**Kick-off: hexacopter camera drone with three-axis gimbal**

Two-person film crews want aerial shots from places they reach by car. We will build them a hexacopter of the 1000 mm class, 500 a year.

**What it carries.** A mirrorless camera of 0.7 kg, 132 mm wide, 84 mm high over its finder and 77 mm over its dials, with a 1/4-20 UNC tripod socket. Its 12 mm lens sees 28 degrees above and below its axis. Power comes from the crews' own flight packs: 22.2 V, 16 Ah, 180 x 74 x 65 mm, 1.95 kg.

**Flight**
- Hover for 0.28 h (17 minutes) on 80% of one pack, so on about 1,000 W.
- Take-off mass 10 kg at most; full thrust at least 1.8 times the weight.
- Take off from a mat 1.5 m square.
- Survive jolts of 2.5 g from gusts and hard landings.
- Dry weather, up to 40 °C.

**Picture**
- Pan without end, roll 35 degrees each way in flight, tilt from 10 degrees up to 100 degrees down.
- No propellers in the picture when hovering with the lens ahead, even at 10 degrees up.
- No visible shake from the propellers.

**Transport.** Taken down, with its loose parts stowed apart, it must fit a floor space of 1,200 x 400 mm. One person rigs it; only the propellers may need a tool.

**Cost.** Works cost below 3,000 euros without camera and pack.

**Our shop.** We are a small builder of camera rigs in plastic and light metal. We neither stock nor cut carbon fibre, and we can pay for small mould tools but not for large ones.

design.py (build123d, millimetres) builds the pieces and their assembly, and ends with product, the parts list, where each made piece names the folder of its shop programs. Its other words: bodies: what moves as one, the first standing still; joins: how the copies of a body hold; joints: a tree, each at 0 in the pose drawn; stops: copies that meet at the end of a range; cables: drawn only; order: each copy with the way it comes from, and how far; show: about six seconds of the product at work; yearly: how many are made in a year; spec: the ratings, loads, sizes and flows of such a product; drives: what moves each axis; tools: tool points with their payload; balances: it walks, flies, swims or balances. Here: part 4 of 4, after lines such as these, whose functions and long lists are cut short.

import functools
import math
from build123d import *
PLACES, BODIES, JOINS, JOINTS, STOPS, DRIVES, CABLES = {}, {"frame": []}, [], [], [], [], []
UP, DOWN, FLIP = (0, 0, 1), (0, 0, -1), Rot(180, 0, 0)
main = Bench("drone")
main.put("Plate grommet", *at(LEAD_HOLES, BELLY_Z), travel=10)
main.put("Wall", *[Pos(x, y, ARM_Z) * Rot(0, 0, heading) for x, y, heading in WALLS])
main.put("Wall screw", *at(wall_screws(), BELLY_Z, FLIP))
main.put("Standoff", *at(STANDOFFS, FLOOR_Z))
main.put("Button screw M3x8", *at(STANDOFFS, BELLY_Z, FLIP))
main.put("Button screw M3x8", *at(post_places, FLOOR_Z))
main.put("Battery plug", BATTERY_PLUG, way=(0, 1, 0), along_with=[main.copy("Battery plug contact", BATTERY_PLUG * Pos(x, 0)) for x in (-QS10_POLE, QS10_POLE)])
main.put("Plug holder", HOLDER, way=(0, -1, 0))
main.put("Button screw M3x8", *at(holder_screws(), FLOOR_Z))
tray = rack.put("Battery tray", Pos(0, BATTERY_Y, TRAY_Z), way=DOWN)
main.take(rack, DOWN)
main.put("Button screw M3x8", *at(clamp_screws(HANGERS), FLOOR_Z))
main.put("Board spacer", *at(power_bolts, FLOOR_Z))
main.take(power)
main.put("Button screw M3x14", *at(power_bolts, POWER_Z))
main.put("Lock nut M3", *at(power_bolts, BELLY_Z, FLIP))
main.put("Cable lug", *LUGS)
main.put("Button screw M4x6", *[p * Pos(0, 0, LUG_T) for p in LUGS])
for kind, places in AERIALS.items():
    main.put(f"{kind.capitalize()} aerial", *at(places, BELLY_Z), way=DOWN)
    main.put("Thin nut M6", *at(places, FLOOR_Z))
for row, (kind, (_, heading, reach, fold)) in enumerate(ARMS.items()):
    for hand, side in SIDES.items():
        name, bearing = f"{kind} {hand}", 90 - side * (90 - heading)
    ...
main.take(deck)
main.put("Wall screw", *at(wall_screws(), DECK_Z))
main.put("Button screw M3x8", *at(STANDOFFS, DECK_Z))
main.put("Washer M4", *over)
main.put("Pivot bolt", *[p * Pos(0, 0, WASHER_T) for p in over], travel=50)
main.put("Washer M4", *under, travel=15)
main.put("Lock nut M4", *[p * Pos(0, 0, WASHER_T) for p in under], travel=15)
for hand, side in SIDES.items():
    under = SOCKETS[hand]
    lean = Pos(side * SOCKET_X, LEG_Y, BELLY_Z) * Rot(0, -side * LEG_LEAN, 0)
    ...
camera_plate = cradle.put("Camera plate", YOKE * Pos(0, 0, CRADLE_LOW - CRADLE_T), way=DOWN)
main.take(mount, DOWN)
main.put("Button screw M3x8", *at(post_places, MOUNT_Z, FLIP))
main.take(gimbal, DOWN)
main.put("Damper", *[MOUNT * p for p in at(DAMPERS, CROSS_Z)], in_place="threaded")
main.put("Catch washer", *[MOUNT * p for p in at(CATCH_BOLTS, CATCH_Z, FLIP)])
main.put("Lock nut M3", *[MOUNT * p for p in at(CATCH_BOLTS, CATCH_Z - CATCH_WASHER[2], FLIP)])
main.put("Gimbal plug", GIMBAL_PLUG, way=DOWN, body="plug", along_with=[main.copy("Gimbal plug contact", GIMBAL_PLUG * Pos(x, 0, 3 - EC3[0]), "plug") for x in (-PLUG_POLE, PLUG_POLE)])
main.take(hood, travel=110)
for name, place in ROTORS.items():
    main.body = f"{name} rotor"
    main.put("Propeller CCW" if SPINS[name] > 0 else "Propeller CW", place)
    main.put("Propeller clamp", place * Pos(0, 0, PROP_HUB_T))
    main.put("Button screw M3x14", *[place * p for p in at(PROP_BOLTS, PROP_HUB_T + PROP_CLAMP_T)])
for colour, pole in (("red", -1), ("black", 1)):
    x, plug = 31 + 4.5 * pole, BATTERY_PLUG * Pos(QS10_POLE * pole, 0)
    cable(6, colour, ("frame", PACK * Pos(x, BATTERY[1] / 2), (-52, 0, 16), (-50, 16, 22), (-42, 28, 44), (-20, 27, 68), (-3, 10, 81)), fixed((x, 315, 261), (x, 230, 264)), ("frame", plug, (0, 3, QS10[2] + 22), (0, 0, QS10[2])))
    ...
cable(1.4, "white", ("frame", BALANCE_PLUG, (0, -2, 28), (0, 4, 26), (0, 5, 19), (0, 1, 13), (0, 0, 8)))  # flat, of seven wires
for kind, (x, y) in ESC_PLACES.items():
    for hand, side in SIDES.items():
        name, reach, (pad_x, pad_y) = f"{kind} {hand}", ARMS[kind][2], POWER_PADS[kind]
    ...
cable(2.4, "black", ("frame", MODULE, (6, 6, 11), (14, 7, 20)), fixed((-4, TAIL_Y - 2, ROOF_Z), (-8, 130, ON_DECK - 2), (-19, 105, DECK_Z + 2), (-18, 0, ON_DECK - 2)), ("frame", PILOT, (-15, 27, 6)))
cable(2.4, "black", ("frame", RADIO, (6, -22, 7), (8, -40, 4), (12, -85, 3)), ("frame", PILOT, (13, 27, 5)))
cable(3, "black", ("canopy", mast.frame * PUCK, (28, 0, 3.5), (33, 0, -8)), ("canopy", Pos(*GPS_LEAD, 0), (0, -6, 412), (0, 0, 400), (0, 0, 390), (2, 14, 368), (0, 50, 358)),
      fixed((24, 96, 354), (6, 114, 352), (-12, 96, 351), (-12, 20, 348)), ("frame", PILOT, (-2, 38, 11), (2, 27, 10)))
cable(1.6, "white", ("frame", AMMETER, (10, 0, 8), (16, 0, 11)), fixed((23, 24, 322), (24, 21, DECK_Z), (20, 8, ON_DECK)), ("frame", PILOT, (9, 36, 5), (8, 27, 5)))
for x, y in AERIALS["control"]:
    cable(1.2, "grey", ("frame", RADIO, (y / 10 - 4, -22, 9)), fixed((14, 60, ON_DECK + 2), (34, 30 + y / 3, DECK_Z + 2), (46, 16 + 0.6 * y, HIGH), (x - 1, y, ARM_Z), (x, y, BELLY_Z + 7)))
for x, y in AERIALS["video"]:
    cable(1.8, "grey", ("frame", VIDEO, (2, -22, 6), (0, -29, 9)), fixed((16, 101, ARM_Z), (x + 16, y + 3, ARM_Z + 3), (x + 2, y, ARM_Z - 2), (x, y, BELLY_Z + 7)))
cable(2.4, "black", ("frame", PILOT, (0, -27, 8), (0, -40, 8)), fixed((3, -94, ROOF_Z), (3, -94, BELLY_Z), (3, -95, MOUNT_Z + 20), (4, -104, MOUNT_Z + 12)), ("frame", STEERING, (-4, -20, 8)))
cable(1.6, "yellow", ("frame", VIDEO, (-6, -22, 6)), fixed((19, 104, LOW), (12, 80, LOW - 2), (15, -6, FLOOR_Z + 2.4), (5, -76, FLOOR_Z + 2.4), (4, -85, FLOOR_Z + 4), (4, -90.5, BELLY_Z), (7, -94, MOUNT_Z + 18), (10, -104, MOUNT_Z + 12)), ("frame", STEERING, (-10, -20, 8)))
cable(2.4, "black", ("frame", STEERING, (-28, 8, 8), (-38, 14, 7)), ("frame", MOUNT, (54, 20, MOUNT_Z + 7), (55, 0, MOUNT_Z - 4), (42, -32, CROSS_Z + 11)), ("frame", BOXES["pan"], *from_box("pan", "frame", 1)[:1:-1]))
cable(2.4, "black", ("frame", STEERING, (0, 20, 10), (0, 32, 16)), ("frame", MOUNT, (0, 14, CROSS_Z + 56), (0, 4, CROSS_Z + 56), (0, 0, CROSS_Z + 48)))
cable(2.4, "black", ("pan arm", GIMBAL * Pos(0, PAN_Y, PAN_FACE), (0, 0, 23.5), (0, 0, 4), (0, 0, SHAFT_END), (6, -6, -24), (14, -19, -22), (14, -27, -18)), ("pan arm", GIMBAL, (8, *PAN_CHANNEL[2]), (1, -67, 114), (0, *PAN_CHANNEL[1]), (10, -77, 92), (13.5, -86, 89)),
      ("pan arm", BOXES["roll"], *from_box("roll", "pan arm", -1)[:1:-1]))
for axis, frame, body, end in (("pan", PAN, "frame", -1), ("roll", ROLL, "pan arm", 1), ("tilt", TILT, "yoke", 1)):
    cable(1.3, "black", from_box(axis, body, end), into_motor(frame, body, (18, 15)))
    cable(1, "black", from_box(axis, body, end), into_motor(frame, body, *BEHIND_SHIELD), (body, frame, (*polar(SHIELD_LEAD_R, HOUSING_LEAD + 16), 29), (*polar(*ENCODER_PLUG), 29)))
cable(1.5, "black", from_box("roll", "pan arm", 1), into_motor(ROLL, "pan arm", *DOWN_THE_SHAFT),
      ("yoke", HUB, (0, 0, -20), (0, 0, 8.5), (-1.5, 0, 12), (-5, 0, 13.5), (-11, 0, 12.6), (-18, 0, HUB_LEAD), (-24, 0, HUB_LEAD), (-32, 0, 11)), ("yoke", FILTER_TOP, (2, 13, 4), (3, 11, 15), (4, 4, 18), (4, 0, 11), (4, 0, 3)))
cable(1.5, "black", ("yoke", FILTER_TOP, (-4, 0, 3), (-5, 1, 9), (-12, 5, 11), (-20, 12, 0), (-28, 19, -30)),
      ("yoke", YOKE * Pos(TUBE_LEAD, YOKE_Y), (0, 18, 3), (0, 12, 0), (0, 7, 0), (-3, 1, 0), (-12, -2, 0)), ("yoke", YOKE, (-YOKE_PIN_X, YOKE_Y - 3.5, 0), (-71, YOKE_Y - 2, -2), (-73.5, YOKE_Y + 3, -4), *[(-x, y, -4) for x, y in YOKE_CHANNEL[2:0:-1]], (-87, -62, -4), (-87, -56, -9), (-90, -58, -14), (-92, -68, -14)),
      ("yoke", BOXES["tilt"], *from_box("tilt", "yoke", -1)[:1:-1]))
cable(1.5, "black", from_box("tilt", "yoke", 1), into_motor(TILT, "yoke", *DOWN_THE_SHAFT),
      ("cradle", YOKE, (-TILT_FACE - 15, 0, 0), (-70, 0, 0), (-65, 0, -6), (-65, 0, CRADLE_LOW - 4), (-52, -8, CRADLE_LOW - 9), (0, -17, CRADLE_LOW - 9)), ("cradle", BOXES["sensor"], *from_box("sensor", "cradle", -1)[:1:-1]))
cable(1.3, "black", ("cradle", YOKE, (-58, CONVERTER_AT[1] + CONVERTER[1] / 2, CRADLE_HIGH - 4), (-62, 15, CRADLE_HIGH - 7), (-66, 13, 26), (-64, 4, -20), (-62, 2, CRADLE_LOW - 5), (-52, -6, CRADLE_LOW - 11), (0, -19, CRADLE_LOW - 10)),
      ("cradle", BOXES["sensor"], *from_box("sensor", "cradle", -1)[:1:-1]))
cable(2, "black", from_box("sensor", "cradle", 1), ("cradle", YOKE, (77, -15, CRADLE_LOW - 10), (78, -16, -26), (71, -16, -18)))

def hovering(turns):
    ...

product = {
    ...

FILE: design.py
    # 22.2 V, 57 A in hover at 9.4 kg, 113 A at rated torque and 176 A at peak: 240 A pack, 8 AWG silicone pair, 180 A anti-spark plug, 200 A current sensor, lugs, power board.
    # Pulling the plug cuts every drive; in flight the radio disarms them. The flight controller reads current and pack voltage, warns and lands; the charger balances the cells.
    # 22.2 V, 6 x 9 A in hover, 29 A at peak: power board, XT60 plugs, 16 AWG silicone pairs, six 40 A speed controllers; three 16 AWG phase leads from each, through its arm, to its motor.
    # The phase leads part at 3.5 mm bullet plugs beside controller and motor, and are drawn as one cable
    # 22.2 V through a 10 A fuse: power board to power module, which fuses each of its three outlets.
    # 5 V, 3 A: to the flight controller, which feeds receiver and satellite puck and sends a signal lead to each speed controller and to the gimbal controller.
    # 12 V, 1 A: to the video transmitter, whose signal comes from the gimbal controller, and to the blue spare socket.
    # Coaxial leads run from the receiver to its two aerials and from the video transmitter to its one, all under the lower plate.
    # 22.2 V, 5 A: to the gimbal controller. Its bus (supply, ground, data, video) runs to the pan driver, and through slip ring and hollow shafts to roll driver,
    # bus filter, tilt driver and sensor board; it holds each of the two branches to 2.5 A. The sensor board fires the camera's shutter and feeds the video converter.
    # Video: camera, HDMI ribbon, converter, then composite through the sensor board and up the bus to gimbal controller and transmitter.
    # Each gimbal driver (2.5 A peak) has a three-core lead to its stator and a four-core lead to its encoder board. No axis has a brake.
    # At the driver the motor's plug has three ways, the bus's four and the encoder's five; the encoder lead is threaded into its motor by its four-way end.
    "cables": CABLES,
    "order": main.steps,
    "show": [
        {"move": {**hovering(4), "pan": -158}, "seconds": 1.5, "steady": True},
        {"move": {**hovering(8), "tilt": -90}, "seconds": 1.2, "steady": True},
        {"move": {**hovering(12), "tilt": -20, "roll": 22, "pan": -210}, "seconds": 1.2, "steady": True},
        {"move": {**hovering(16), "tilt": 10, "roll": -22, "pan": -120}, "seconds": 1.2, "steady": True},
        {"move": {**hovering(20), "tilt": 0, "roll": 0, "pan": 0}, "seconds": 1.2, "steady": True},
    ],
    "spec": {"grams": 9400, "volts": 22.2, "watts": 1000, "run_hours": 0.28,  # the tallied mass; power and time are those asked for
             # Full thrust at each pod, and 2.5 g on battery and camera.
             "loads": [{"on": f"Motor plate-{k}", "newtons": 30, "way": UP} for k in range(1, 7)] + [{"on": tray, "newtons": 50, "way": DOWN}, {"on": camera_plate, "newtons": 18, "way": DOWN}]},
}
